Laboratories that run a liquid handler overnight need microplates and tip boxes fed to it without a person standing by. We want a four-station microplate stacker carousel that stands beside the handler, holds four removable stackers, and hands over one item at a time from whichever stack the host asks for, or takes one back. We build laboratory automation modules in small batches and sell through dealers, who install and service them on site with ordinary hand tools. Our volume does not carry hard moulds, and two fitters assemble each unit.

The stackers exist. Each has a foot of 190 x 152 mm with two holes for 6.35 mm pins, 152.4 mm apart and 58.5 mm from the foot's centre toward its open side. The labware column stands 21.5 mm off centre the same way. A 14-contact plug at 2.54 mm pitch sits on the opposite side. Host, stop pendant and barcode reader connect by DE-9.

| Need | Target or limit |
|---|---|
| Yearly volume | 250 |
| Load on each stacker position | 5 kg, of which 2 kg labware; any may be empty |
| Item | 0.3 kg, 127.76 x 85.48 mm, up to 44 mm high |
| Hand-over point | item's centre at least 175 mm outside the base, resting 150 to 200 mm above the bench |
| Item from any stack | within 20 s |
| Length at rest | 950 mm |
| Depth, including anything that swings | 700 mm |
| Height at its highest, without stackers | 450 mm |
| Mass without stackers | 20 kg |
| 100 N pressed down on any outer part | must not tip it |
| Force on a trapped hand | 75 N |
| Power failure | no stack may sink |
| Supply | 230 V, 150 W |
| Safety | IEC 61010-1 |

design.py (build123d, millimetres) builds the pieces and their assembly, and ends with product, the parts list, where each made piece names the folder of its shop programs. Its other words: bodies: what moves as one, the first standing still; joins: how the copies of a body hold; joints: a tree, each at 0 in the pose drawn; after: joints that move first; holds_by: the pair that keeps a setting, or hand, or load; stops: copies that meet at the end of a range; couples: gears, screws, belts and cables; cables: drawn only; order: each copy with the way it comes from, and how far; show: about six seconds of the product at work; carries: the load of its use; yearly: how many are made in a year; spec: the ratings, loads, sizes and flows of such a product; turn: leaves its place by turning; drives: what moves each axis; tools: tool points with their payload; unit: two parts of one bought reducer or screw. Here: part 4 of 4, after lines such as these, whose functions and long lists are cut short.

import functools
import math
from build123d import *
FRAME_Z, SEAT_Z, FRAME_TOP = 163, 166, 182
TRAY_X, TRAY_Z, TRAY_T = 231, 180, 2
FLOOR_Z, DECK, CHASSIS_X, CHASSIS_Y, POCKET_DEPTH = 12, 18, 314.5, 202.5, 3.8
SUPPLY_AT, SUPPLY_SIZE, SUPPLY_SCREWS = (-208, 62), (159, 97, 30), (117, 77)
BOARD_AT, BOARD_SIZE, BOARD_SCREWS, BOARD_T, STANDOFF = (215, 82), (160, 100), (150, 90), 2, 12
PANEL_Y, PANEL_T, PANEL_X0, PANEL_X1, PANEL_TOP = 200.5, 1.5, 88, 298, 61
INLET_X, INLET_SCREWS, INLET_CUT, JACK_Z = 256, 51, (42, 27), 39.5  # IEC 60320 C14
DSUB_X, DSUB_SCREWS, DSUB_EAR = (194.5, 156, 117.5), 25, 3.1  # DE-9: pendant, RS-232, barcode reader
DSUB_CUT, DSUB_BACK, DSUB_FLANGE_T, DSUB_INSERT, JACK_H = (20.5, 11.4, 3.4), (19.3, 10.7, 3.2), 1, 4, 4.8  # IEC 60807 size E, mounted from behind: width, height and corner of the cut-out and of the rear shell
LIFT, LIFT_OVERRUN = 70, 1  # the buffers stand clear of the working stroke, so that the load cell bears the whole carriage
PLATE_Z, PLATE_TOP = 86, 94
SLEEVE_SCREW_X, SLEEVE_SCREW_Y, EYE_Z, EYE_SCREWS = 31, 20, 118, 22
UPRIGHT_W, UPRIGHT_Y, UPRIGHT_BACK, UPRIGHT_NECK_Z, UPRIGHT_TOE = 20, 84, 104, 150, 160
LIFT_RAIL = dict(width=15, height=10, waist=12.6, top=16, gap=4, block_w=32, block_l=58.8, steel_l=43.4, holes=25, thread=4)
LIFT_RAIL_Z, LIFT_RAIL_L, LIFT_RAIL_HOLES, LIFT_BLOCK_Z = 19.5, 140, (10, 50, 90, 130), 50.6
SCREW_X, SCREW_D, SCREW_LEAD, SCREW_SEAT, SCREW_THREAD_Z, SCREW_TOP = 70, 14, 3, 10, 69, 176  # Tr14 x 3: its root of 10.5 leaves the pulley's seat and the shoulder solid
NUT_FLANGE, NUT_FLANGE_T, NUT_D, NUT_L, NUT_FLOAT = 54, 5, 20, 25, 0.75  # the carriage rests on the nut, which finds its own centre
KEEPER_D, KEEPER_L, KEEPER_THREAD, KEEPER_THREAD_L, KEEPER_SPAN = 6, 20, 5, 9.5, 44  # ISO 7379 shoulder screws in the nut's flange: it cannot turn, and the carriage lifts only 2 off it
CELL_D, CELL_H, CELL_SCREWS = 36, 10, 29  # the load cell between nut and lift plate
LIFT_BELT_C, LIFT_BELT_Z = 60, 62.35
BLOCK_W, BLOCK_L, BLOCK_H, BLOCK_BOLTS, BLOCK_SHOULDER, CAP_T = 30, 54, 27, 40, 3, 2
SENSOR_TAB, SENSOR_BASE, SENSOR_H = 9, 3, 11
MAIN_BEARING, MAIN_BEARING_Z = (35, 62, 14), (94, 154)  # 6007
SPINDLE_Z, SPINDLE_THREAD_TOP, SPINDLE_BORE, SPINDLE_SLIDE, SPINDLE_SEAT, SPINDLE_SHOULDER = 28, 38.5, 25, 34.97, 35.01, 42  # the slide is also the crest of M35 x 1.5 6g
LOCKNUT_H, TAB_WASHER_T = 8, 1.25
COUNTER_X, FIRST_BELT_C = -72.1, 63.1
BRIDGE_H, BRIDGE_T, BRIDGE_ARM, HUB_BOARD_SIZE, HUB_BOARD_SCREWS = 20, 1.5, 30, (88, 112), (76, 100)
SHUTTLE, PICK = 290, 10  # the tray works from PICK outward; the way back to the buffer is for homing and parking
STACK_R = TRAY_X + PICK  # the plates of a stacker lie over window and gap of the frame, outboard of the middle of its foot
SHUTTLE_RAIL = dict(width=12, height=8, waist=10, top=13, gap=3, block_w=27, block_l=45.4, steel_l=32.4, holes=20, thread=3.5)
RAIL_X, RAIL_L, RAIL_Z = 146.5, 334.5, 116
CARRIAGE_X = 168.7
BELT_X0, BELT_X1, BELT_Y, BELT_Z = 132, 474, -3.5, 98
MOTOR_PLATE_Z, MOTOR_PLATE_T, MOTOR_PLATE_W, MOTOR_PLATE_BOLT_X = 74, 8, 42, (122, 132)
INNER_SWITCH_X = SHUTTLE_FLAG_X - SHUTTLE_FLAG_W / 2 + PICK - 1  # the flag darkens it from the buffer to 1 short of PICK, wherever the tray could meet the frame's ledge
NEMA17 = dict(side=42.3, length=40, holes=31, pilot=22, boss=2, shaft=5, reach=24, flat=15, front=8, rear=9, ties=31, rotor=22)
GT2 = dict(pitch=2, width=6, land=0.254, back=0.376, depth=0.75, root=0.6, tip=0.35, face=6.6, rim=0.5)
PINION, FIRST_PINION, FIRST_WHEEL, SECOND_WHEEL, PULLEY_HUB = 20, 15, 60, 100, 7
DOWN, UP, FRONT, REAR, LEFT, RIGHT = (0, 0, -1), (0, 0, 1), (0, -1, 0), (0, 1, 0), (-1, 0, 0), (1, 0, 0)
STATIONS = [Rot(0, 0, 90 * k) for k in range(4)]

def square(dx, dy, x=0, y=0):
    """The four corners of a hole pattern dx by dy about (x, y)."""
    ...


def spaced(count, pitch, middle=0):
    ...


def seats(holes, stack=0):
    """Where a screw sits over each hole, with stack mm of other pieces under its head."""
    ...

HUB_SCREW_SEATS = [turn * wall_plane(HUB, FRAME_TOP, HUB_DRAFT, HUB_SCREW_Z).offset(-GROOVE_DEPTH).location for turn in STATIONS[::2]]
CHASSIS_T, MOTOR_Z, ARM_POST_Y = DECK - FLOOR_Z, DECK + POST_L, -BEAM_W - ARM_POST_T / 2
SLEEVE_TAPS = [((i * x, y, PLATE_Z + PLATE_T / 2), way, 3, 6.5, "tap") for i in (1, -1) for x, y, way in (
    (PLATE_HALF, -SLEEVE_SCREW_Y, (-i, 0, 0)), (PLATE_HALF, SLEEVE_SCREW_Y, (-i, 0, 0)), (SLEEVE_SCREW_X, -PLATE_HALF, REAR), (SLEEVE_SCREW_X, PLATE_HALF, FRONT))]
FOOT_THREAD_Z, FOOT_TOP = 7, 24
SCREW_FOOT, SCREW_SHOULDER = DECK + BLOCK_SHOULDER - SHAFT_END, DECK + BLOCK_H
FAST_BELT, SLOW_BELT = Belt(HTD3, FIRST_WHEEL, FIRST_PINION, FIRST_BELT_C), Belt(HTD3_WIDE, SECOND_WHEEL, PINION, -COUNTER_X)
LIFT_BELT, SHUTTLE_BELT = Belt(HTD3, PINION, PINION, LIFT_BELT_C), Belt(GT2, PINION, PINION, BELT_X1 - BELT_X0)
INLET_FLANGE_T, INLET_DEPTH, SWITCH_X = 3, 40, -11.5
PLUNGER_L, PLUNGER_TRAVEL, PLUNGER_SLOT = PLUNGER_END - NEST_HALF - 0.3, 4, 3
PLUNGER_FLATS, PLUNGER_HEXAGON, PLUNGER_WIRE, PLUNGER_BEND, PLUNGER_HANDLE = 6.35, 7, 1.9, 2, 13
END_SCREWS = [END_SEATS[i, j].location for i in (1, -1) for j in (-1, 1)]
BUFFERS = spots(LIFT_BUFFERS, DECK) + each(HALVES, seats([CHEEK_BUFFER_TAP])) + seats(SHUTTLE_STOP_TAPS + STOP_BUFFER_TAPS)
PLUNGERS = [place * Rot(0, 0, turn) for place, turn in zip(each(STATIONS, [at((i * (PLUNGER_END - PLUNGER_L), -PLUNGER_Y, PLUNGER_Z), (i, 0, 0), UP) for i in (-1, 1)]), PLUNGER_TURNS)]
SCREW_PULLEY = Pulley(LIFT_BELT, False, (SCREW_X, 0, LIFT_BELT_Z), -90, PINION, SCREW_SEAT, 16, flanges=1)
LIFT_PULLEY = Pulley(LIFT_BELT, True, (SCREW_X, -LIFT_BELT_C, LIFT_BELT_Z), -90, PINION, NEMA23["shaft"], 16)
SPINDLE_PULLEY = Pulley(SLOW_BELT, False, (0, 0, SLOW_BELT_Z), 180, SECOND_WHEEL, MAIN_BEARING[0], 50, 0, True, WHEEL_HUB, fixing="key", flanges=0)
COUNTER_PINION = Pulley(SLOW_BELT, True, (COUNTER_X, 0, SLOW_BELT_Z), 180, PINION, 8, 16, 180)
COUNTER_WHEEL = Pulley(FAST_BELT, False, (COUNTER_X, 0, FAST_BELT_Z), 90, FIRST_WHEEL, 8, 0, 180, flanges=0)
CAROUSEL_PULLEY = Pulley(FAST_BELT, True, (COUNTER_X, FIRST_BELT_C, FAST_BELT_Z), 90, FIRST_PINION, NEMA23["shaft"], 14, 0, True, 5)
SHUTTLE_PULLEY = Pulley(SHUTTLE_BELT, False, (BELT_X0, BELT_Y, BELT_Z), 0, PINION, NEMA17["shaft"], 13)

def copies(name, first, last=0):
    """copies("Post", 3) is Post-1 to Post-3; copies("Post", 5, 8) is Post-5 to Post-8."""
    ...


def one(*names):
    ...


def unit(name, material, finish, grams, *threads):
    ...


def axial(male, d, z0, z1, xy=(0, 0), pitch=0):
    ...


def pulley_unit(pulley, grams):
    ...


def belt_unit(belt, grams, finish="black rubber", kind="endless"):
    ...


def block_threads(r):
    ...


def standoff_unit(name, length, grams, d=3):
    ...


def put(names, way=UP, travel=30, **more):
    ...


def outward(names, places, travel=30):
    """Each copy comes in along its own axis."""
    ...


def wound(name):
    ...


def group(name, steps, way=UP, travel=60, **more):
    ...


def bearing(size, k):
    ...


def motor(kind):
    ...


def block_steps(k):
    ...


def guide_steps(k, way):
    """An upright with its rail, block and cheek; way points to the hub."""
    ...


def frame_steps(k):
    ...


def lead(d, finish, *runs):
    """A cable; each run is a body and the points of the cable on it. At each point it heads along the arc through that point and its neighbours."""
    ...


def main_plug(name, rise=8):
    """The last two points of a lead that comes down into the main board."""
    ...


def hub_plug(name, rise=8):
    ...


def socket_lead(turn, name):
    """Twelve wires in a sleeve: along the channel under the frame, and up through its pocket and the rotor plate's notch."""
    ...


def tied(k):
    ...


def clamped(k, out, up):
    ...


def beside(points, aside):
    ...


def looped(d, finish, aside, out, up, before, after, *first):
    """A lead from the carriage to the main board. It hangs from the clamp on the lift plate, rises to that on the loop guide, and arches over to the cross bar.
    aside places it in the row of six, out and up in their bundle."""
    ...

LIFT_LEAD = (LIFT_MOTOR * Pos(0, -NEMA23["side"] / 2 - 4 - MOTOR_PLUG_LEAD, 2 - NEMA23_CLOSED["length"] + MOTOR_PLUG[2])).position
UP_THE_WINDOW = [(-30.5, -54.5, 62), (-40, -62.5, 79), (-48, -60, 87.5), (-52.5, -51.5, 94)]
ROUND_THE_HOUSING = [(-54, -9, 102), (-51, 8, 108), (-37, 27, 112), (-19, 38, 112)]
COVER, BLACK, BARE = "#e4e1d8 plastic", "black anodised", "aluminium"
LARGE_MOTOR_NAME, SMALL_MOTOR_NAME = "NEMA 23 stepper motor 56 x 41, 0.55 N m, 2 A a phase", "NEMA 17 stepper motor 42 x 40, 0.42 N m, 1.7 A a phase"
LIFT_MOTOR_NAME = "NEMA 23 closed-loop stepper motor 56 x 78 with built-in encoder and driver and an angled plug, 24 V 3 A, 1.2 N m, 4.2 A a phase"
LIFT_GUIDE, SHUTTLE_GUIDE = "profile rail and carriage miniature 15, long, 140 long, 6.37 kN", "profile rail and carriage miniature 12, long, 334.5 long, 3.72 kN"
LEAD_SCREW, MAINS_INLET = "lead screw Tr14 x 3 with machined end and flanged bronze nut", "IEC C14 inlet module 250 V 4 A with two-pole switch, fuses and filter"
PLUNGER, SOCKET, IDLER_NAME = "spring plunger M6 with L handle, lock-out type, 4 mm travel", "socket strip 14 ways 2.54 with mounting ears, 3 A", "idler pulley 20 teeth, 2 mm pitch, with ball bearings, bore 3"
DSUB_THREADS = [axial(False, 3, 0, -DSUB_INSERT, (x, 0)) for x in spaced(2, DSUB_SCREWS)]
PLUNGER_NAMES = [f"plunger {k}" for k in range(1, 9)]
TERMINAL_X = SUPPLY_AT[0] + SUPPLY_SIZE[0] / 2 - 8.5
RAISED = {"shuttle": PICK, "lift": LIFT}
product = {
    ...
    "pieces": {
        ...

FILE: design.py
        "Keeper screw": unit("shoulder screw ISO 7379 6 x 20, M5, 12.9", "steel", "blackened steel", 8.2, axial(True, KEEPER_THREAD, 0, -KEEPER_THREAD_L)),
        "Station bush": unit("sintered bronze bush 10 x 14 x 8, oiled", "bronze", "bronze", 4),
        "Socket screw": unit("countersunk screw ISO 7046 M2 x 8", "stainless steel", "stainless steel", 0.2, axial(True, 2, -0.9, -8)),
        "Locknut": unit("bearing locknut KM7, M35 x 1.5", "steel", "blackened steel", 55, axial(False, SPINDLE_SLIDE, 0, LOCKNUT_H, pitch=1.5)),
        "Tab washer": unit("tab washer MB7", "steel", "steel", 8), "Spindle key": unit("parallel key DIN 6885 B 6 x 6 x 22", "steel", "steel", 6),
        "Standoff": standoff_unit("hexagon standoff M3 x 12, male and female", STANDOFF, 2.4),
        "Long standoff": standoff_unit("hexagon standoff M3 x 20, male and female", BRIDGE_H, 4),
        "Cover standoff": standoff_unit("hexagon standoff M4 x 12, male and female", STANDOFF, 4, 4),
        "Jack screw": standoff_unit("D-sub jack screw M3", JACK_H, 0.8),  # the thread in its head is 4-40 UNC
        "Foot": unit("levelling foot M8, 36 across, rubber sole", "steel", "black plastic", 35, axial(True, 8, FOOT_THREAD_Z, FOOT_TOP)),
        "Buffer": unit("polyurethane buffer 10 x 12 with steel stud M4", "steel", "black rubber", 2.5, axial(True, 4, 0, -6)),
        "Plug": unit("ribbed cover cap 21, thermoplastic rubber", "rubber", COVER, 1),
        "Tie mount": unit("screw-down cable tie mount with tie", "PA6", "white plastic", 0.8),
        "Harness clamp": unit("screw-down cable clamp for a bundle of 9", "PA6", "white plastic", 1.2),
        "Loop clamp": unit("flat cable clamp 18 x 4 with rubber lining", "PA6", "black plastic", 1.7),
        "Earth terminal": unit("crimp ring terminal M4", "copper", "tin", 0.8),
        "Earth washer": unit("toothed lock washer DIN 6797 A, M4", "spring steel", "zinc steel", 0.1),
        "Power supply": unit("enclosed power supply 100-240 V to 24 V 6.5 A 150 W, with terminal cover", "aluminium", "aluminium", 480, *[axial(False, 3, 0, 3, xy) for xy in square(*SUPPLY_SCREWS)]),
        "Mains inlet": unit(MAINS_INLET, "PA6", "black plastic", 62), "Mains rocker": unit(MAINS_INLET, "PA6", "black plastic", 2),
        "Pendant connector": unit("D-sub DE-9 panel socket with threaded inserts", "steel", "nickel", 8, *DSUB_THREADS), "Serial connector": unit("D-sub DE-9 panel plug with threaded inserts", "steel", "nickel", 8, *DSUB_THREADS),
        "Stacker socket": unit(SOCKET, "PBT-GF30", "#2468c8 plastic", 3), "Socket tails": unit(SOCKET, "PBT-GF30", "black plastic", 1),
        "Slot sensor": unit("slotted optical switch 5 V 20 mA, gap 3, aperture 0.5, with lead", "PC", "black plastic", 2),
        "Load cell": unit("ring load cell 1 kN, 2 mV/V, 5 V 15 mA, 36 x 21.5 x 10, with lead", "stainless steel", "stainless steel", 40, *[axial(False, 3, CELL_H, CELL_H - 5, (i * CELL_SCREWS / 2, 0)) for i in (-1, 1)]),
        "Labware sensor": unit("reflective optical sensor 5 V 30 mA, range 150", "PC", "black plastic", 12, *[axial(False, 3, 0, -6, (i * EYE_SCREWS / 2, 0)) for i in (-1, 1)]),
        "Plunger body": unit(PLUNGER, "stainless steel", "stainless steel", 4, axial(True, 6, 0, PLUNGER_L - PLUNGER_HEXAGON)), "Plunger pin": unit(PLUNGER, "stainless steel", "stainless steel", 1.3),
        "Main inner ring": unit("ball bearing 6007-2RS, 35 x 62 x 14", "steel", "steel", 55), "Main outer ring": unit("ball bearing 6007-2RS, 35 x 62 x 14", "steel", "steel", 100),
        "Lift motor case": unit(LIFT_MOTOR_NAME, "aluminium", "aluminium", 300), "Lift motor stator": unit(LIFT_MOTOR_NAME, "steel", "black paint", 370), "Lift motor rotor": unit(LIFT_MOTOR_NAME, "steel", "steel", 180),
        "Lift motor plug": unit(LIFT_MOTOR_NAME, "PA6", "black plastic", 3),
        "Large motor case": unit(LARGE_MOTOR_NAME, "aluminium", "aluminium", 106), "Large motor stator": unit(LARGE_MOTOR_NAME, "steel", "black paint", 234), "Large motor rotor": unit(LARGE_MOTOR_NAME, "steel", "steel", 110),
        "Small motor case": unit(SMALL_MOTOR_NAME, "aluminium", "aluminium", 60, *[axial(False, 3, 0, -4.5, xy) for xy in square(NEMA17["holes"], NEMA17["holes"])]),
        "Small motor stator": unit(SMALL_MOTOR_NAME, "steel", "black paint", 150), "Small motor rotor": unit(SMALL_MOTOR_NAME, "steel", "steel", 70),
        "Lift rail": unit(LIFT_GUIDE, "steel", "steel", 145), "Lift block": unit(LIFT_GUIDE, "steel", "steel", 92, *block_threads(LIFT_RAIL)),
        "Shuttle rail": unit(SHUTTLE_GUIDE, "steel", "steel", 215), "Shuttle block": unit(SHUTTLE_GUIDE, "steel", "steel", 54, *block_threads(SHUTTLE_RAIL)),

        "Lead screw": unit(LEAD_SCREW, "stainless steel", "stainless steel", 135, axial(True, 8, SCREW_FOOT, DECK + BLOCK_SHOULDER + 1, pitch=1)),
        "Lead nut": unit(LEAD_SCREW, "bronze", "bronze", 95, *[axial(False, KEEPER_THREAD, NUT_FLANGE_T, 0, (0, y)) for y in spaced(2, KEEPER_SPAN)]),
        "Screw pulley": pulley_unit(SCREW_PULLEY, 10), "Lift pulley": pulley_unit(LIFT_PULLEY, 12), "Spindle pulley": pulley_unit(SPINDLE_PULLEY, 285),
        "Small counter pulley": pulley_unit(COUNTER_PINION, 14), "Large counter pulley": pulley_unit(COUNTER_WHEEL, 66), "Carousel pulley": pulley_unit(CAROUSEL_PULLEY, 6), "Shuttle pulley": pulley_unit(SHUTTLE_PULLEY, 5),
        "Idler pulley": unit(IDLER_NAME, "aluminium", "aluminium", 3), "Idler race": unit(IDLER_NAME, "steel", "steel", 2),
        "Lift belt": belt_unit(LIFT_BELT, 3.5), "First belt": belt_unit(FAST_BELT, 4.8), "Second belt": belt_unit(SLOW_BELT, 11.3), "Shuttle belt": belt_unit(SHUTTLE_BELT, 5.3, "#8a3f22 rubber", "open, its ends butted in the clamp")},
    "bodies": {
        "base": one("Chassis"),
        "carriage": one("Lift plate", "Lead nut", "Load cell", "Lift flag", "Labware sensor", "Housing", "Bearing spacer", "Housing cap", "Stop block", "First belt", "Second belt", "Large motor case", "Large motor stator")
        + [f"{name}-2" for name in ("Bearing block", "Block cap", "Outer spacer", "Loop clamp")]
        + [copy for name in ("Lift block", "Cheek", "Sleeve half", "Lift flag screw", "Eye screw", "Main outer ring", "Cell screw", "Keeper screw", "Stop block screw") for copy in copies(name, 2)]
        + [copy for name in ("Plate screw", "Housing screw", "Cap screw", "Carousel motor screw", "Motor nut", "Small washer") for copy in copies(name, 4)]
        + copies("Large washer", 3, 4) + copies("Tie mount", 4, 5) + copies("Tie screw", 4, 5) + copies("Dowel", 17, 18) + copies("Buffer", 3, 4)
        + ["Tie mount-7", "Tie screw-7", "Harness clamp-3", "Tie screw-12", "Small washer-10"] + copies("Loop screw", 3, 4)
        + copies("Cheek screw", 8) + copies("Sleeve screw", 8) + copies("Slot sensor", 5, 6) + copies("Sensor screw", 5, 6) + copies("Buffer", 7, 8) + copies("Small outer ring", 3, 4) + copies("Block screw", 3, 4),
        "rotor": one("Spindle", "Spindle spacer", "Spindle pulley", "Spindle key", "Index disc", "Home flag", "Tab washer", "Locknut", "Rotor plate", "Guard ring", "Stop post screw", "Cover bracket", "Hub board", "Hub cover")
        + [copy for name in ("Spindle ring", "Frame", "Stacker socket", "Socket tails", "Long standoff", "Station bush") for copy in copies(name, 4)]
        + [copy for name in ("Locating pin", "Plunger body", "Socket screw", "Ring screw") for copy in copies(name, 8)] + copies("Main inner ring", 2) + copies("Hub screw", 2) + copies("Rotor screw", 6)
        + copies("Frame screw", 12) + copies("Dowel", 7, 14) + copies("Standoff", 5, 8) + copies("Board screw", 5, 8) + copies("Small clinch nut", 3, 4) + ["Post-9", "Dowel-19", "Tie mount-6", "Tie screw-6"],
        "shuttle carriage": one("Shuttle block", "Tray bracket", "Belt clamp", "Shuttle flag", "Tray") + copies("Carriage screw", 4) + copies("Clamp screw", 2) + copies("Shuttle flag screw", 2) + copies("Tray screw", 2),
        "screw": one("Lead screw", "Screw pulley", "Inner spacer", "Shaft nut", "Set screw") + copies("Small inner ring", 2),
        "lift motor rotor": one("Lift motor rotor", "Lift pulley") + ["Set screw-2"],
        "counter": one("Countershaft", "Small counter pulley", "Large counter pulley") + ["Inner spacer-2", "Shaft nut-2"] + copies("Set screw", 3, 4) + copies("Small inner ring", 3, 4),
        "carousel motor rotor": ["Large motor rotor-1", "Carousel pulley-1", "Set screw-5"],
        "shuttle motor rotor": ["Small motor rotor-1", "Shuttle pulley-1", "Set screw-6"],
        "idler wheel": one("Idler pulley"),
        "rocker": one("Mains rocker"),
        **{f"{name} pin": [pin_name] for name, pin_name in zip(PLUNGER_NAMES, copies("Plunger pin", 8))}},
    "joins": [["Front strip-1", "Front shell-1", "glue"], ["Arm lid-1", "Arm trough-1", "glue"], ["Main inner ring-2", "Spindle-1", "press"], ["Dowel-19", "Spindle-1", "press"], ["Load cell-1", "Lead nut-1", "rests"]]
    + [[name, shell, "press"] for name, shell in zip(copies("Plug", 4), 2 * one("Front shell", "Rear shell"))]
    + [[name, "Chassis-1", "press"] for name in copies("Dowel", 6)] + [[name, "Beam-1", "press"] for name in copies("Dowel", 15, 16)]
    + [[name, "Lift plate-1", "press"] for name in copies("Dowel", 17, 18)]
    + [["Station pin-1", "Upright-1", "press"]] + [[name, "Rotor plate-1", "press"] for name in copies("Station bush", 4)]
    + [[name, f"Frame-{k // 2 + 1}", "press"] for names in (copies("Dowel", 7, 14), copies("Locating pin", 8)) for k, name in enumerate(names)]
    + [[name, sheet, "press"] for name, sheet in zip(copies("Small clinch nut", 6), one("Rear panel", "Rear panel", "Cover bracket", "Cover bracket", "Loop guide", "Loop guide"))]
    + [[name, f"End bracket-{k // 2 + 1}", "press"] for k, name in enumerate(copies("Large clinch nut", 4))],
    "joints": [
        {"name": "lift", "type": "slide", "on": "base", "moves": "carriage", "at": [0, UPRIGHT_Y - LIFT_RAIL["height"] / 2, LIFT_BLOCK_Z], "axis": UP, "range": [-LIFT_OVERRUN, LIFT + LIFT_OVERRUN], "after": {"shuttle": PICK}},
        {"name": "carousel", "type": "hinge", "on": "carriage", "moves": "rotor", "at": [0, 0, MAIN_BEARING_Z[1]], "axis": UP, "range": [-270, 0], "after": RAISED},  # a post meets its buffers just past each end
        {"name": "shuttle", "type": "slide", "on": "base", "moves": "shuttle carriage", "at": [CARRIAGE_X, SHUTTLE_RAIL["height"] / 2, RAIL_Z], "axis": RIGHT, "range": [0, SHUTTLE]},
        {"name": "lead screw", "type": "hinge", "on": "base", "moves": "screw", "at": [SCREW_X, 0, DECK + BLOCK_H / 2], "axis": UP},
        {"name": "lift motor", "type": "hinge", "on": "base", "moves": "lift motor rotor", "at": [SCREW_X, -LIFT_BELT_C, MOTOR_Z], "axis": UP},
        {"name": "countershaft", "type": "hinge", "on": "carriage", "moves": "counter", "at": [COUNTER_X, 0, PLATE_TOP + BLOCK_H / 2], "axis": UP},
        {"name": "carousel motor", "type": "hinge", "on": "carriage", "moves": "carousel motor rotor", "at": [COUNTER_X, FIRST_BELT_C, PLATE_TOP], "axis": UP},
        {"name": "shuttle motor", "type": "hinge", "on": "base", "moves": "shuttle motor rotor", "at": [BELT_X0, BELT_Y, MOTOR_PLATE_Z], "axis": UP},
        {"name": "idler", "type": "hinge", "on": "base", "moves": "idler wheel", "at": [BELT_X1, BELT_Y, BELT_Z], "axis": UP},
        {"name": "mains switch", "type": "hinge", "on": "base", "moves": "rocker", "at": [INLET_X - SWITCH_X, PANEL_Y + 1, JACK_Z], "axis": UP, "range": [0, 16], "holds_by": one("Mains rocker", "Mains inlet")},
        *[{"name": name, "type": "turn-slide", "on": "rotor", "moves": f"{name} pin", "at": list(place.position), "axis": [round(c) for c in place.z_axis.direction],
           "range": {"slide": [0, PLUNGER_TRAVEL], "turn": [0, 90]}, "after": {f"{name}.slide": PLUNGER_TRAVEL}, "holds_by": [f"Plunger pin-{k}", f"Plunger body-{k}"]} for k, (name, place) in enumerate(zip(PLUNGER_NAMES, PLUNGERS), 1)]],
    "stops": [
        {"joint": "lift", "at": -LIFT_OVERRUN, "between": ["Cheek-1", "Buffer-1"]}, {"joint": "lift", "at": LIFT + LIFT_OVERRUN, "between": ["Buffer-3", "Upright-1"]},
        {"joint": "shuttle", "at": 0, "between": ["Shuttle block-1", "Buffer-5"]}, {"joint": "shuttle", "at": SHUTTLE, "between": ["Shuttle block-1", "Buffer-6"]},
        *[{"joint": f"{name}.slide", "at": end, "between": [f"Plunger pin-{k}", f"Plunger body-{k}"]} for k, name in enumerate(PLUNGER_NAMES, 1) for end in (0, PLUNGER_TRAVEL)]],
    "couples": [
        {"follows": "lead screw", "drive": "lift", "ratio": -360 / SCREW_LEAD, "between": one("Lead screw", "Lead nut"), "unit": True},
        {"follows": "lift motor", "drive": "lead screw", "ratio": 1, "between": one("Lift pulley", "Screw pulley"), "belt": "Lift belt-1"},
        {"follows": "countershaft", "drive": "carousel", "ratio": SECOND_WHEEL / PINION, "between": one("Small counter pulley", "Spindle pulley"), "belt": "Second belt-1"},
        {"follows": "carousel motor", "drive": "countershaft", "ratio": FIRST_WHEEL / FIRST_PINION, "between": one("Carousel pulley", "Large counter pulley"), "belt": "First belt-1"},
        {"follows": "shuttle motor", "drive": "shuttle", "ratio": -360 / (PINION * GT2["pitch"]), "between": one("Shuttle pulley", "Belt clamp"), "belt": "Shuttle belt-1"},
        {"follows": "idler", "drive": "shuttle motor", "ratio": 1, "between": one("Idler pulley", "Shuttle pulley"), "belt": "Shuttle belt-1"}],
    "drives": [
        {"joint": "lift", "by": one("Lift motor stator", "Lift motor rotor"), "rated": 400, "peak": 600, "speed": 30},  # 600 rpm; at an efficiency of 0.33 the motor gives 0.6 and 0.9 N m for these, upward only
        {"joint": "carousel", "by": one("Large motor stator", "Large motor rotor"), "rated": 3, "peak": 6, "speed": 60},  # at 1.35 A the motor stalls with 0.37 N m, 7.4 at the rotor: 155 N in the second belt, which bears 170, and 52 N in the first, which bears 100
        {"joint": "shuttle", "by": one("Small motor stator", "Small motor rotor"), "rated": 20, "peak": 40, "speed": 150}],
    "tools": [{"on": "Tray-1", "at": [TRAY_X, 0, TRAY_Z], "payload_kg": 0.3}]
    + [{"on": name, "at": [round(c, 2) for c in (turn * Pos(0, -STACK_R, SEAT_Z)).position], "payload_kg": 5} for name, turn in zip(copies("Frame", 4), STATIONS)],  # a full stacker on each
    # Mains, 100 to 240 V, 2 A: inlet with fuses, switch and filter, three-core lead to the supply; the earth wire has its own screw on the chassis.
    # 24 V, 6.5 A, from the supply, by the two-core lead to the main board. The stop button is on the pendant, which plugs in like the mains cord and the host; without it nothing moves.
    #   Its contact holds relay K1 and, as a second channel, the soft-start switch Q2 behind it; when it opens it also disables the drivers, and the controller reads it. K1 and Q2 feed:
    #   lift motor, 3 A, with its own driver and encoder, which report a jam, lift lead; carousel motor, 1.35 A rms, driver U3, carousel lead; shuttle motor, 1.15 A rms, driver U4, shuttle lead;
    #   stacker solenoids, 0.5 A, one station at a time, resettable fuse F3, switches on the hub board, rotor lead and four socket leads.
    #   U3 and U4 run in StealthChop and are set up over their serial line, so that they report a stall.
    #   Relay K2 drops with K1 and shorts the carousel's windings: a full rotor stops within 16 degrees, also when the mains fails.
    # 24 V, 0.2 A, ahead of the relay, by resettable fuse F2: the pendant's stop contact, and the 5 V regulator of the hub board.
    # 5 V, 1 A, from the converter on the main board, ahead of the relay: controller, RS-232 (host and barcode leads), and eight sensors, each with its own lead and input:
    #   lift low and high, shuttle in and out, carousel home and index, labware, and the load cell. There is no fan.
    #   The cell weighs the carriage. Up and down, over the whole stroke, the lift stops within 0.5 mm and goes back when the weight strays 15 N from what it was as the move began.
    #   Only in the 4 mm where the tray takes or gives the column of labware (20 N; the stacker stays on its frame) does the controller allow for that too.
    #   The lift motor has a pulse line for each way. Without the controller, comparator U7 shorts that line on a change of 44 N; U8 shorts the down line under 20 N, so that the keepers
    #   never pull, and the up line over 350 N. Q5 and Q6 short both lines unless the inner shuttle switch sees light: a parked tray, a dead lamp or a loose plug stops the lift.
    #   The lift comes down only on an index slot, and the carousel's current is dropped as the station pin enters.
    # The rotor lead is six loose wires in a braid. It is tied on the rotor plate and on the front cheek, lies untwisted at mid-range, and twists 135 degrees each way between the ties.
    # The six leads of the carriage are of drag-chain grade, for 7.5 diameters; the loop bends them to 9.5 or more.
    "cables": [
        lead(6, "black rubber", ("base", (248, 160.5, JACK_Z), (246, 149, 41), (235, 138, 50), (219, 142, 60), (210, 158, 65), (184, 174, 64), (150, 177, 60), (118, 180, 50), (90, 193, 30), *tied(1)[::-1], (20, 196, 23), (-30, 192, 26), (-66, 182, 40),
                                 (-94, 162, 54), (-116, 132, 60), (-129, 100, 60), (TERMINAL_X, 83, 45), (TERMINAL_X, 81, 29))),
        lead(2.5, "#5fa832 rubber", ("base", (270, 160.5, 45), (268, 151, 45), (260, 146, 43), (252, 146, 35), (253, 146, 26), (262, 146, 21), (277, 146, 20))),
        lead(5, "red rubber", ("base", (TERMINAL_X, 43, 29), (TERMINAL_X, 44, 44), (-137, 57, 61), (-140, 84, 61), (-142, 104, 53), (-141, 120, 41), (-132, 130, 28), *tied(2), (-61, 135, 33), (-12, 140, 50), (10, 142, 47), (35, 141, 32),
                               *clamped(2, 0, 2)[::-1], (80, 141, 32), (101, 141, 48), (122, 134, 63), (138, 119, 59), *main_plug("supply", 2))),
        lead(5, "grey rubber", ("base", LIFT_LEAD, *tied(8)[::-1], *tied(9)[::-1], (73.5, -98.5, 56.5), (84, -98, 48), (98, -92, 45.5), (108, -79, 48), (110, -54, 48), (107, -29, 47), (108, 11, 47), *tied(3)[::-1],
                                (120, 74, 61), (137, 90, 57), *main_plug("lift", 2))),
        lead(4, "grey rubber", ("base", (132, 21.7, 39), (130, 30, 41), (125, 40, 48), (128, 51, 55), (139, 56, 52), *main_plug("shuttle", 2))),
        looped(4, "grey rubber", 4.5, -2.3, 0, [(-39.9, 63.1, 130), (-35, 59, 127), (-24, 49, 121), (-14, 43, 118), *clamped(3, -2.3, 0), (29, 45, 121), (53, 50, 121), (67, 52, 113), (73, 52, 104)],
               [(122, 80, 56), (138.5, 74.5, 51.5), *main_plug("carousel", 2)]),
        looped(4, "grey rubber", 0.5, 2.3, 0, [(-1, -2, 80), (1, 5, 56), (1, 2, 31), (-1.5, -5, 25.5), (-5, -35.5, 24.5), (-16, -46, 28), (-30, -53, 42), *tied(5), *UP_THE_WINDOW, *tied(4)[::-1], *ROUND_THE_HOUSING,
                                              *clamped(3, 2.3, 0), (29, 45, 115), (52, 51, 115), (63, 52, 110), (69, 52, 102)],
               [(125, 78, 54), (150, 66, 64), (220, 55, 68), (246, 44, 62), (256, 39, 51), *main_plug("hub", 2)],
               ("rotor", *hub_plug("main", 10)[::-1], (11, 24, 260), (51, 22, 259), (76, 15, 235), (77, 5, 208), (66, 1, 198), *tied(6)[::-1], (27, 0, 199), (15, 0, 199), (3, 0, 190), (-1, 0, 175), (-1, 0, 160))),
        *[socket_lead(turn, name) for turn, name in zip(STATIONS, ("front", "right", "rear", "left"))],
        lead(2.5, "black rubber", ("base", (11.5, 94, 57), (12, 95, 45), (15, 105, 28), (26, 128, 21), (40, 137, 21), *clamped(2, 1.3, -2.9)[::-1], (79, 138, 28), (97, 136, 43), (107, 133, 45), (119, 125, 39), (124, 100, 26), (126, 44, 23),
                                   (135, 30, 22), (148, 20, 26), (157, 14, 38), (160, 21, 50.5), (158, 33, 50), *main_plug("lift low", 2))),
        lead(2.5, "black rubber", ("base", (11.5, 94, 127), (12, 99, 113), (14, 100.5, 88), (14, 103, 50), (14, 110, 30), (23, 130, 21), (39, 140, 21), *clamped(2, -1.3, -2.9)[::-1], (80, 145, 28), (97, 147, 43), (108, 144, 46), (122, 131, 39),
                                   (127, 100, 26), (128, 45, 23), (138, 32, 22), (160, 22, 26), (169, 14, 40), (171, 21, 51), (170, 33.5, 49.5), *main_plug("lift high", 2))),
        lead(2.5, "black rubber", ("base", (INNER_SWITCH_X - 3, -6.5, 123.5), (190, -9, 123.5), (170, -11, 124), (144, -7, 124), (131, -2, 124), (123, 6, 122), (118, 13, 108), (120, 23, 85), (150, 24, 62), (176, 26, 58), *main_plug("shuttle in"))),
        lead(2.5, "black rubber", ("base", (486, -6.5, 123.5), (481, -11, 124.5), (473, -17, 126.5), (460, -19, 127.5), (450, -19, 127.5), (170, -19, 127.5), (160, -19, 127.5), (149, -16, 125), (141, -11, 124.5), (129, -6, 125),
                                   (119, 4, 124), (114, 14, 110), (118, 26, 85), (150, 26.5, 66), (188, 26, 60), *main_plug("shuttle out"))),
        looped(2.5, "black rubber", -2.75, -1.25, -3.1, [(SENSOR_TAB - 13, -54.5, 38), (-12, -54, 43), (-22, -53, 53), *beside([*UP_THE_WINDOW, *tied(4)[::-1], *ROUND_THE_HOUSING], (-1, 0, 1.5)),
                                                        *clamped(3, 0, 3.1), (30, 47, 115), (52, 51, 114), (62, 52, 108), (66, 52, 101)], [(121, 78, 47), (140, 65, 52), (170, 55, 60), (196, 45, 60), *main_plug("home")]),
        looped(2.5, "black rubber", -5.25, 1.25, 3.1, [(13 - SENSOR_TAB, 54.5, 46), (12.5, 54, 36), (25.5, 53, 36), *tied(7), (33, 56, 68), (45, 64, 85), (47, 67, 95), (52.5, 64, 106), (60, 56.5, 107), (64.5, 52.5, 99.5)],
               [(122, 83, 56), (145, 71, 64), (180, 60, 65), (210, 46, 62), *main_plug("index")]),
        looped(2.5, "black rubber", 7.75, -1.25, 3.1, [(100, 7, 108), (100, 21, 111), (94, 39, 114), (85, 48, 110), (80, 51, 104)], [(119, 82, 56), (143, 69, 66), (185, 58, 68), (222, 46, 64), *main_plug("labware")]),
        looped(2.5, "black rubber", -7.75, 1.25, -3.1, [(57, 13, 81), (54, 25, 79), (52, 40, 77), (50, 53, 79), (46, 64, 88), (47, 66.5, 100.5), (54, 60, 107), (61, 53, 101)],
               [(123, 82, 49), (150, 70, 59), (240, 60, 63), (271, 42, 58), *main_plug("load cell")]),
        lead(4, "grey rubber", ("base", (DSUB_X[0], 191.5, JACK_Z), (196, 181, 42), (207, 164, 53), (217, 142, 58), (220, 130, 52), *main_plug("pendant", 2))),
        lead(4, "grey rubber", ("base", (DSUB_X[1], 191.5, JACK_Z), (157, 181, 42), (167, 164, 53), (177, 142, 58), (180, 130, 52), *main_plug("host", 2))),
        lead(4, "grey rubber", ("base", (DSUB_X[2], 191.5, JACK_Z), (119, 182, 41), (134, 164, 53), (153, 142, 58), (159, 130, 52), *main_plug("barcode", 2)))],
    "order": [
        put("Chassis-1"), *[step for k in range(1, 5) for step in group(f"foot {k}", [put(f"Foot-{k}"), put(f"Foot nut-{k}")], DOWN, 30)],
        put(copies("Stringer", 2)), put(copies("Stringer screw", 14)), put("Cross bar-1"), put(copies("Cross bar screw", 6), DOWN), put(copies("Dowel", 6)), put(copies("Post", 8)), put(copies("Post screw", 8), DOWN), put(copies("Buffer", 2)),
        put(copies("Tie mount", 3) + copies("Harness clamp", 2)), put(copies("Tie screw", 3) + copies("Tie screw", 10, 11)),
        *group("lead holder", [put("Lead bracket-1"), put(copies("Tie mount", 8, 9), FRONT), put(copies("Tie screw", 8, 9), FRONT)]),
        *group("loop holder", [put("Loop guide-1"), put(copies("Small clinch nut", 5, 6), REAR, 10)]), put(copies("Bracket screw", 5, 8)),
        put("Earth terminal-1"), put("Earth washer-1"), put("Earth screw-1"), put("Power supply-1"), put(copies("Supply screw", 4), DOWN),
        *[step for k, way in ((1, LEFT), (2, RIGHT)) for step in group(f"end {k}", [put(f"End bracket-{k}"), put(copies("Large clinch nut", 2 * k - 1, 2 * k), way, 10)])], put(copies("Bracket screw", 4)),
        put(copies("Standoff", 4)), put("Main board-1"), put(copies("Board screw", 4)),
        *group("panel", [put("Rear panel-1"), put(copies("Small clinch nut", 2), FRONT), put(one("Mains inlet", "Mains rocker"), REAR, 50), put(copies("Inlet screw", 2), REAR),
                         put(one("Pendant connector") + copies("Serial connector", 2), FRONT), put(copies("Jack screw", 6), REAR)]), put(copies("Panel screw", 3)),
        *group("screw block", [*block_steps(1), put("Block cap-1")]), put(copies("Large washer", 2), UP, 5), put(copies("Block screw", 2), UP, 40),
        *group("screw unit", [put(one("Lead screw", "Lead nut")), put("Screw pulley-1", DOWN, 60), put("Set screw-1", RIGHT)], UP, 50), put("Shaft nut-1", DOWN),
        *group("lift motor unit", [put(motor("Lift") + one("Lift motor plug")), put("Lift pulley-1", DOWN), put("Set screw-2", RIGHT)]), put(copies("Lift motor screw", 4), UP, 90), wound("Lift belt-1"),  # tensioned from above, in the play of the motor's holes
        *group("lift carriage", [
            put("Lift plate-1"), put("Tie mount-4"), put("Tie screw-4"), put("Loop clamp-2", REAR), put(copies("Loop screw", 3, 4), REAR), put("Load cell-1", DOWN), put(copies("Cell screw", 2)),
            *group("bearing unit", [put("Housing-1"), put(bearing("Main", 1), UP, 80), put("Bearing spacer-1", UP, 70), put("Spindle spacer-1", UP, 70), put(bearing("Main", 2)), put("Housing cap-1"), put(copies("Cap screw", 4)),
                                    put("Harness clamp-3", REAR), put("Small washer-10", REAR), put("Tie screw-12", REAR),
                                    put("Stop block-1", RIGHT), put(copies("Stop block screw", 2), RIGHT), *group("spindle unit", [put("Spindle-1"), put("Dowel-19")], UP, 150)]),
            put(copies("Housing screw", 4)), *outward(copies("Buffer", 7, 8), BUFFERS[6:]),
            *group("counter block", [*block_steps(2), put("Countershaft-1", DOWN, 40), put("Shaft nut-2"), put("Block cap-2")]), put(copies("Large washer", 3, 4)), put(copies("Block screw", 3, 4), UP, 40),
            put("Large counter pulley-1", DOWN, 60), put("Set screw-4", LEFT),
            *group("carousel motor unit", [put(motor("Large")), put("Carousel pulley-1", DOWN), put("Set screw-5", RIGHT)]), put(copies("Carousel motor screw", 4), UP, 70),
            put(copies("Small washer", 4), DOWN, 10), put(copies("Motor nut", 4), DOWN, 10), wound("First belt-1"), put("Small counter pulley-1", DOWN), put("Set screw-3", LEFT),
            put("Spindle ring-1", DOWN, 70), put("Spindle ring-2", DOWN, 70), put("Spindle key-1", RIGHT, 10), put("Spindle pulley-1", DOWN, 60), wound("Second belt-1"), put("Spindle ring-3", DOWN), put("Index disc-1", DOWN), put("Spindle ring-4", DOWN),
            put("Home flag-1", DOWN), put("Tab washer-1", DOWN), put("Locknut-1", DOWN),
            *guide_steps(1, FRONT), *guide_steps(2, REAR), put(copies("Dowel", 17, 18)), put(copies("Plate screw", 4)), put("Lift flag-1", RIGHT, 90), put(copies("Lift flag screw", 2), DOWN)], UP, 170),
        put(copies("Keeper screw", 2), UP, 40), put(copies("Chassis screw", 3), DOWN), put(copies("Chassis screw", 4, 6), DOWN), put("Loop clamp-1", FRONT), put(copies("Loop screw", 2), FRONT),
        *group("sleeve front", [put("Sleeve half-1"), put("Labware sensor-1", LEFT), put(copies("Eye screw", 2), RIGHT)], RIGHT, 120), put("Sleeve half-2", LEFT, 120), *outward(copies("Sleeve screw", 8), seats(SLEEVE_TAPS), 10),
        *group("arm", [
            put("Beam-1"), put(one("Shuttle rail", "Shuttle block"), REAR), put(copies("Shuttle rail screw", 3, 7), REAR), put(copies("Shuttle rail screw", 2), REAR, aside={"Shuttle block-1": [50, 0, 0]}),
            put(copies("Buffer", 5, 6), REAR), put(copies("Slot sensor", 3, 4)), put(copies("Sensor screw", 3, 4)), put("Lid bearer-1"), put(copies("Bearer screw", 3)),
            put(copies("Cover standoff", 3), DOWN), put(one("Idler pulley", "Idler race"), DOWN), put("Idler screw-1", DOWN),
            put(copies("Dowel", 15, 16), FRONT), put("Arm post-1", FRONT), put(copies("Beam screw", 4), FRONT),
            *group("shuttle motor unit", [put("Motor plate-1"), put(motor("Small"), DOWN, 40), put(copies("Shuttle motor screw", 4)), put("Shuttle pulley-1"), put("Set screw-6", RIGHT)], REAR),
            put(copies("Small washer", 5, 6), FRONT), put(copies("Tension screw", 2), FRONT), wound("Shuttle belt-1"), {"put": one("Belt clamp"), "path": [[0, 0, -7.5], [0, 40, 0]]},
            *group("bracket", [put("Tray bracket-1"), put("Shuttle flag-1", FRONT), put(copies("Shuttle flag screw", 2), FRONT, 8)], UP, 60), put(copies("Carriage screw", 4) + copies("Clamp screw", 2), REAR),
            put(copies("Long standoff", 5, 6)), put("Gate guard-1"), put(copies("Guard screw", 2)),
            *group("arm cover", [put("Arm trough-1"), put("Arm lid-1")], RIGHT, 380), put(copies("Small washer", 7, 9), DOWN), put(copies("Arm cover screw", 3), DOWN)], UP, 150),
        put(copies("Chassis screw", 7, 9), DOWN),
        put("Front shell-1", FRONT, 230), put("Rear shell-1", REAR, 230), *outward(copies("End screw", 4), END_SCREWS), put(copies("Shell screw", 4)), put(copies("Plug", 4)), put("Front strip-1", FRONT),
        *group("rotor unit", [put("Rotor plate-1"), put(copies("Station bush", 4), DOWN), put("Post-9", DOWN), put("Stop post screw-1"), put("Tie mount-6"), put("Tie screw-6"),
                              *[step for k in range(1, 5) for step in frame_steps(k)], put(copies("Frame screw", 12)), put("Guard ring-1", DOWN, 40), put(copies("Ring screw", 8), DOWN)], UP, 90),
        put(copies("Rotor screw", 6)), put("Tray-1"), put(copies("Tray screw", 2)), put(copies("Long standoff", 4)),
        *group("bridge", [put("Cover bracket-1"), put("Small clinch nut-3", REAR, 10), put("Small clinch nut-4", FRONT, 10)]),
        put(copies("Standoff", 5, 8)), put("Hub board-1"), put(copies("Board screw", 5, 8)), put("Hub cover-1", UP, 140), *outward(copies("Hub screw", 2), HUB_SCREW_SEATS)],
    "show": [
        {"move": {"shuttle": PICK}, "seconds": 0.3}, {"move": {"lift": LIFT}, "seconds": 1.2}, {"move": {"carousel": -180}, "seconds": 2}, {"move": {"lift": 0}, "seconds": 1},
        {"move": {"lift": LIFT}, "seconds": 1}, {"move": {"shuttle": SHUTTLE}, "seconds": 1.5}],
    "carries": [{"on": [name], "newtons": 50} for name in copies("Frame", 4)] + [{"on": one("Tray"), "newtons": 75}],  # in a pick the tray bears a whole column of labware, and then the force at which the lift stops
    "spec": {"size": [838, 610, 312], "grams": 15000, "volts": 230, "watts": 150},
}
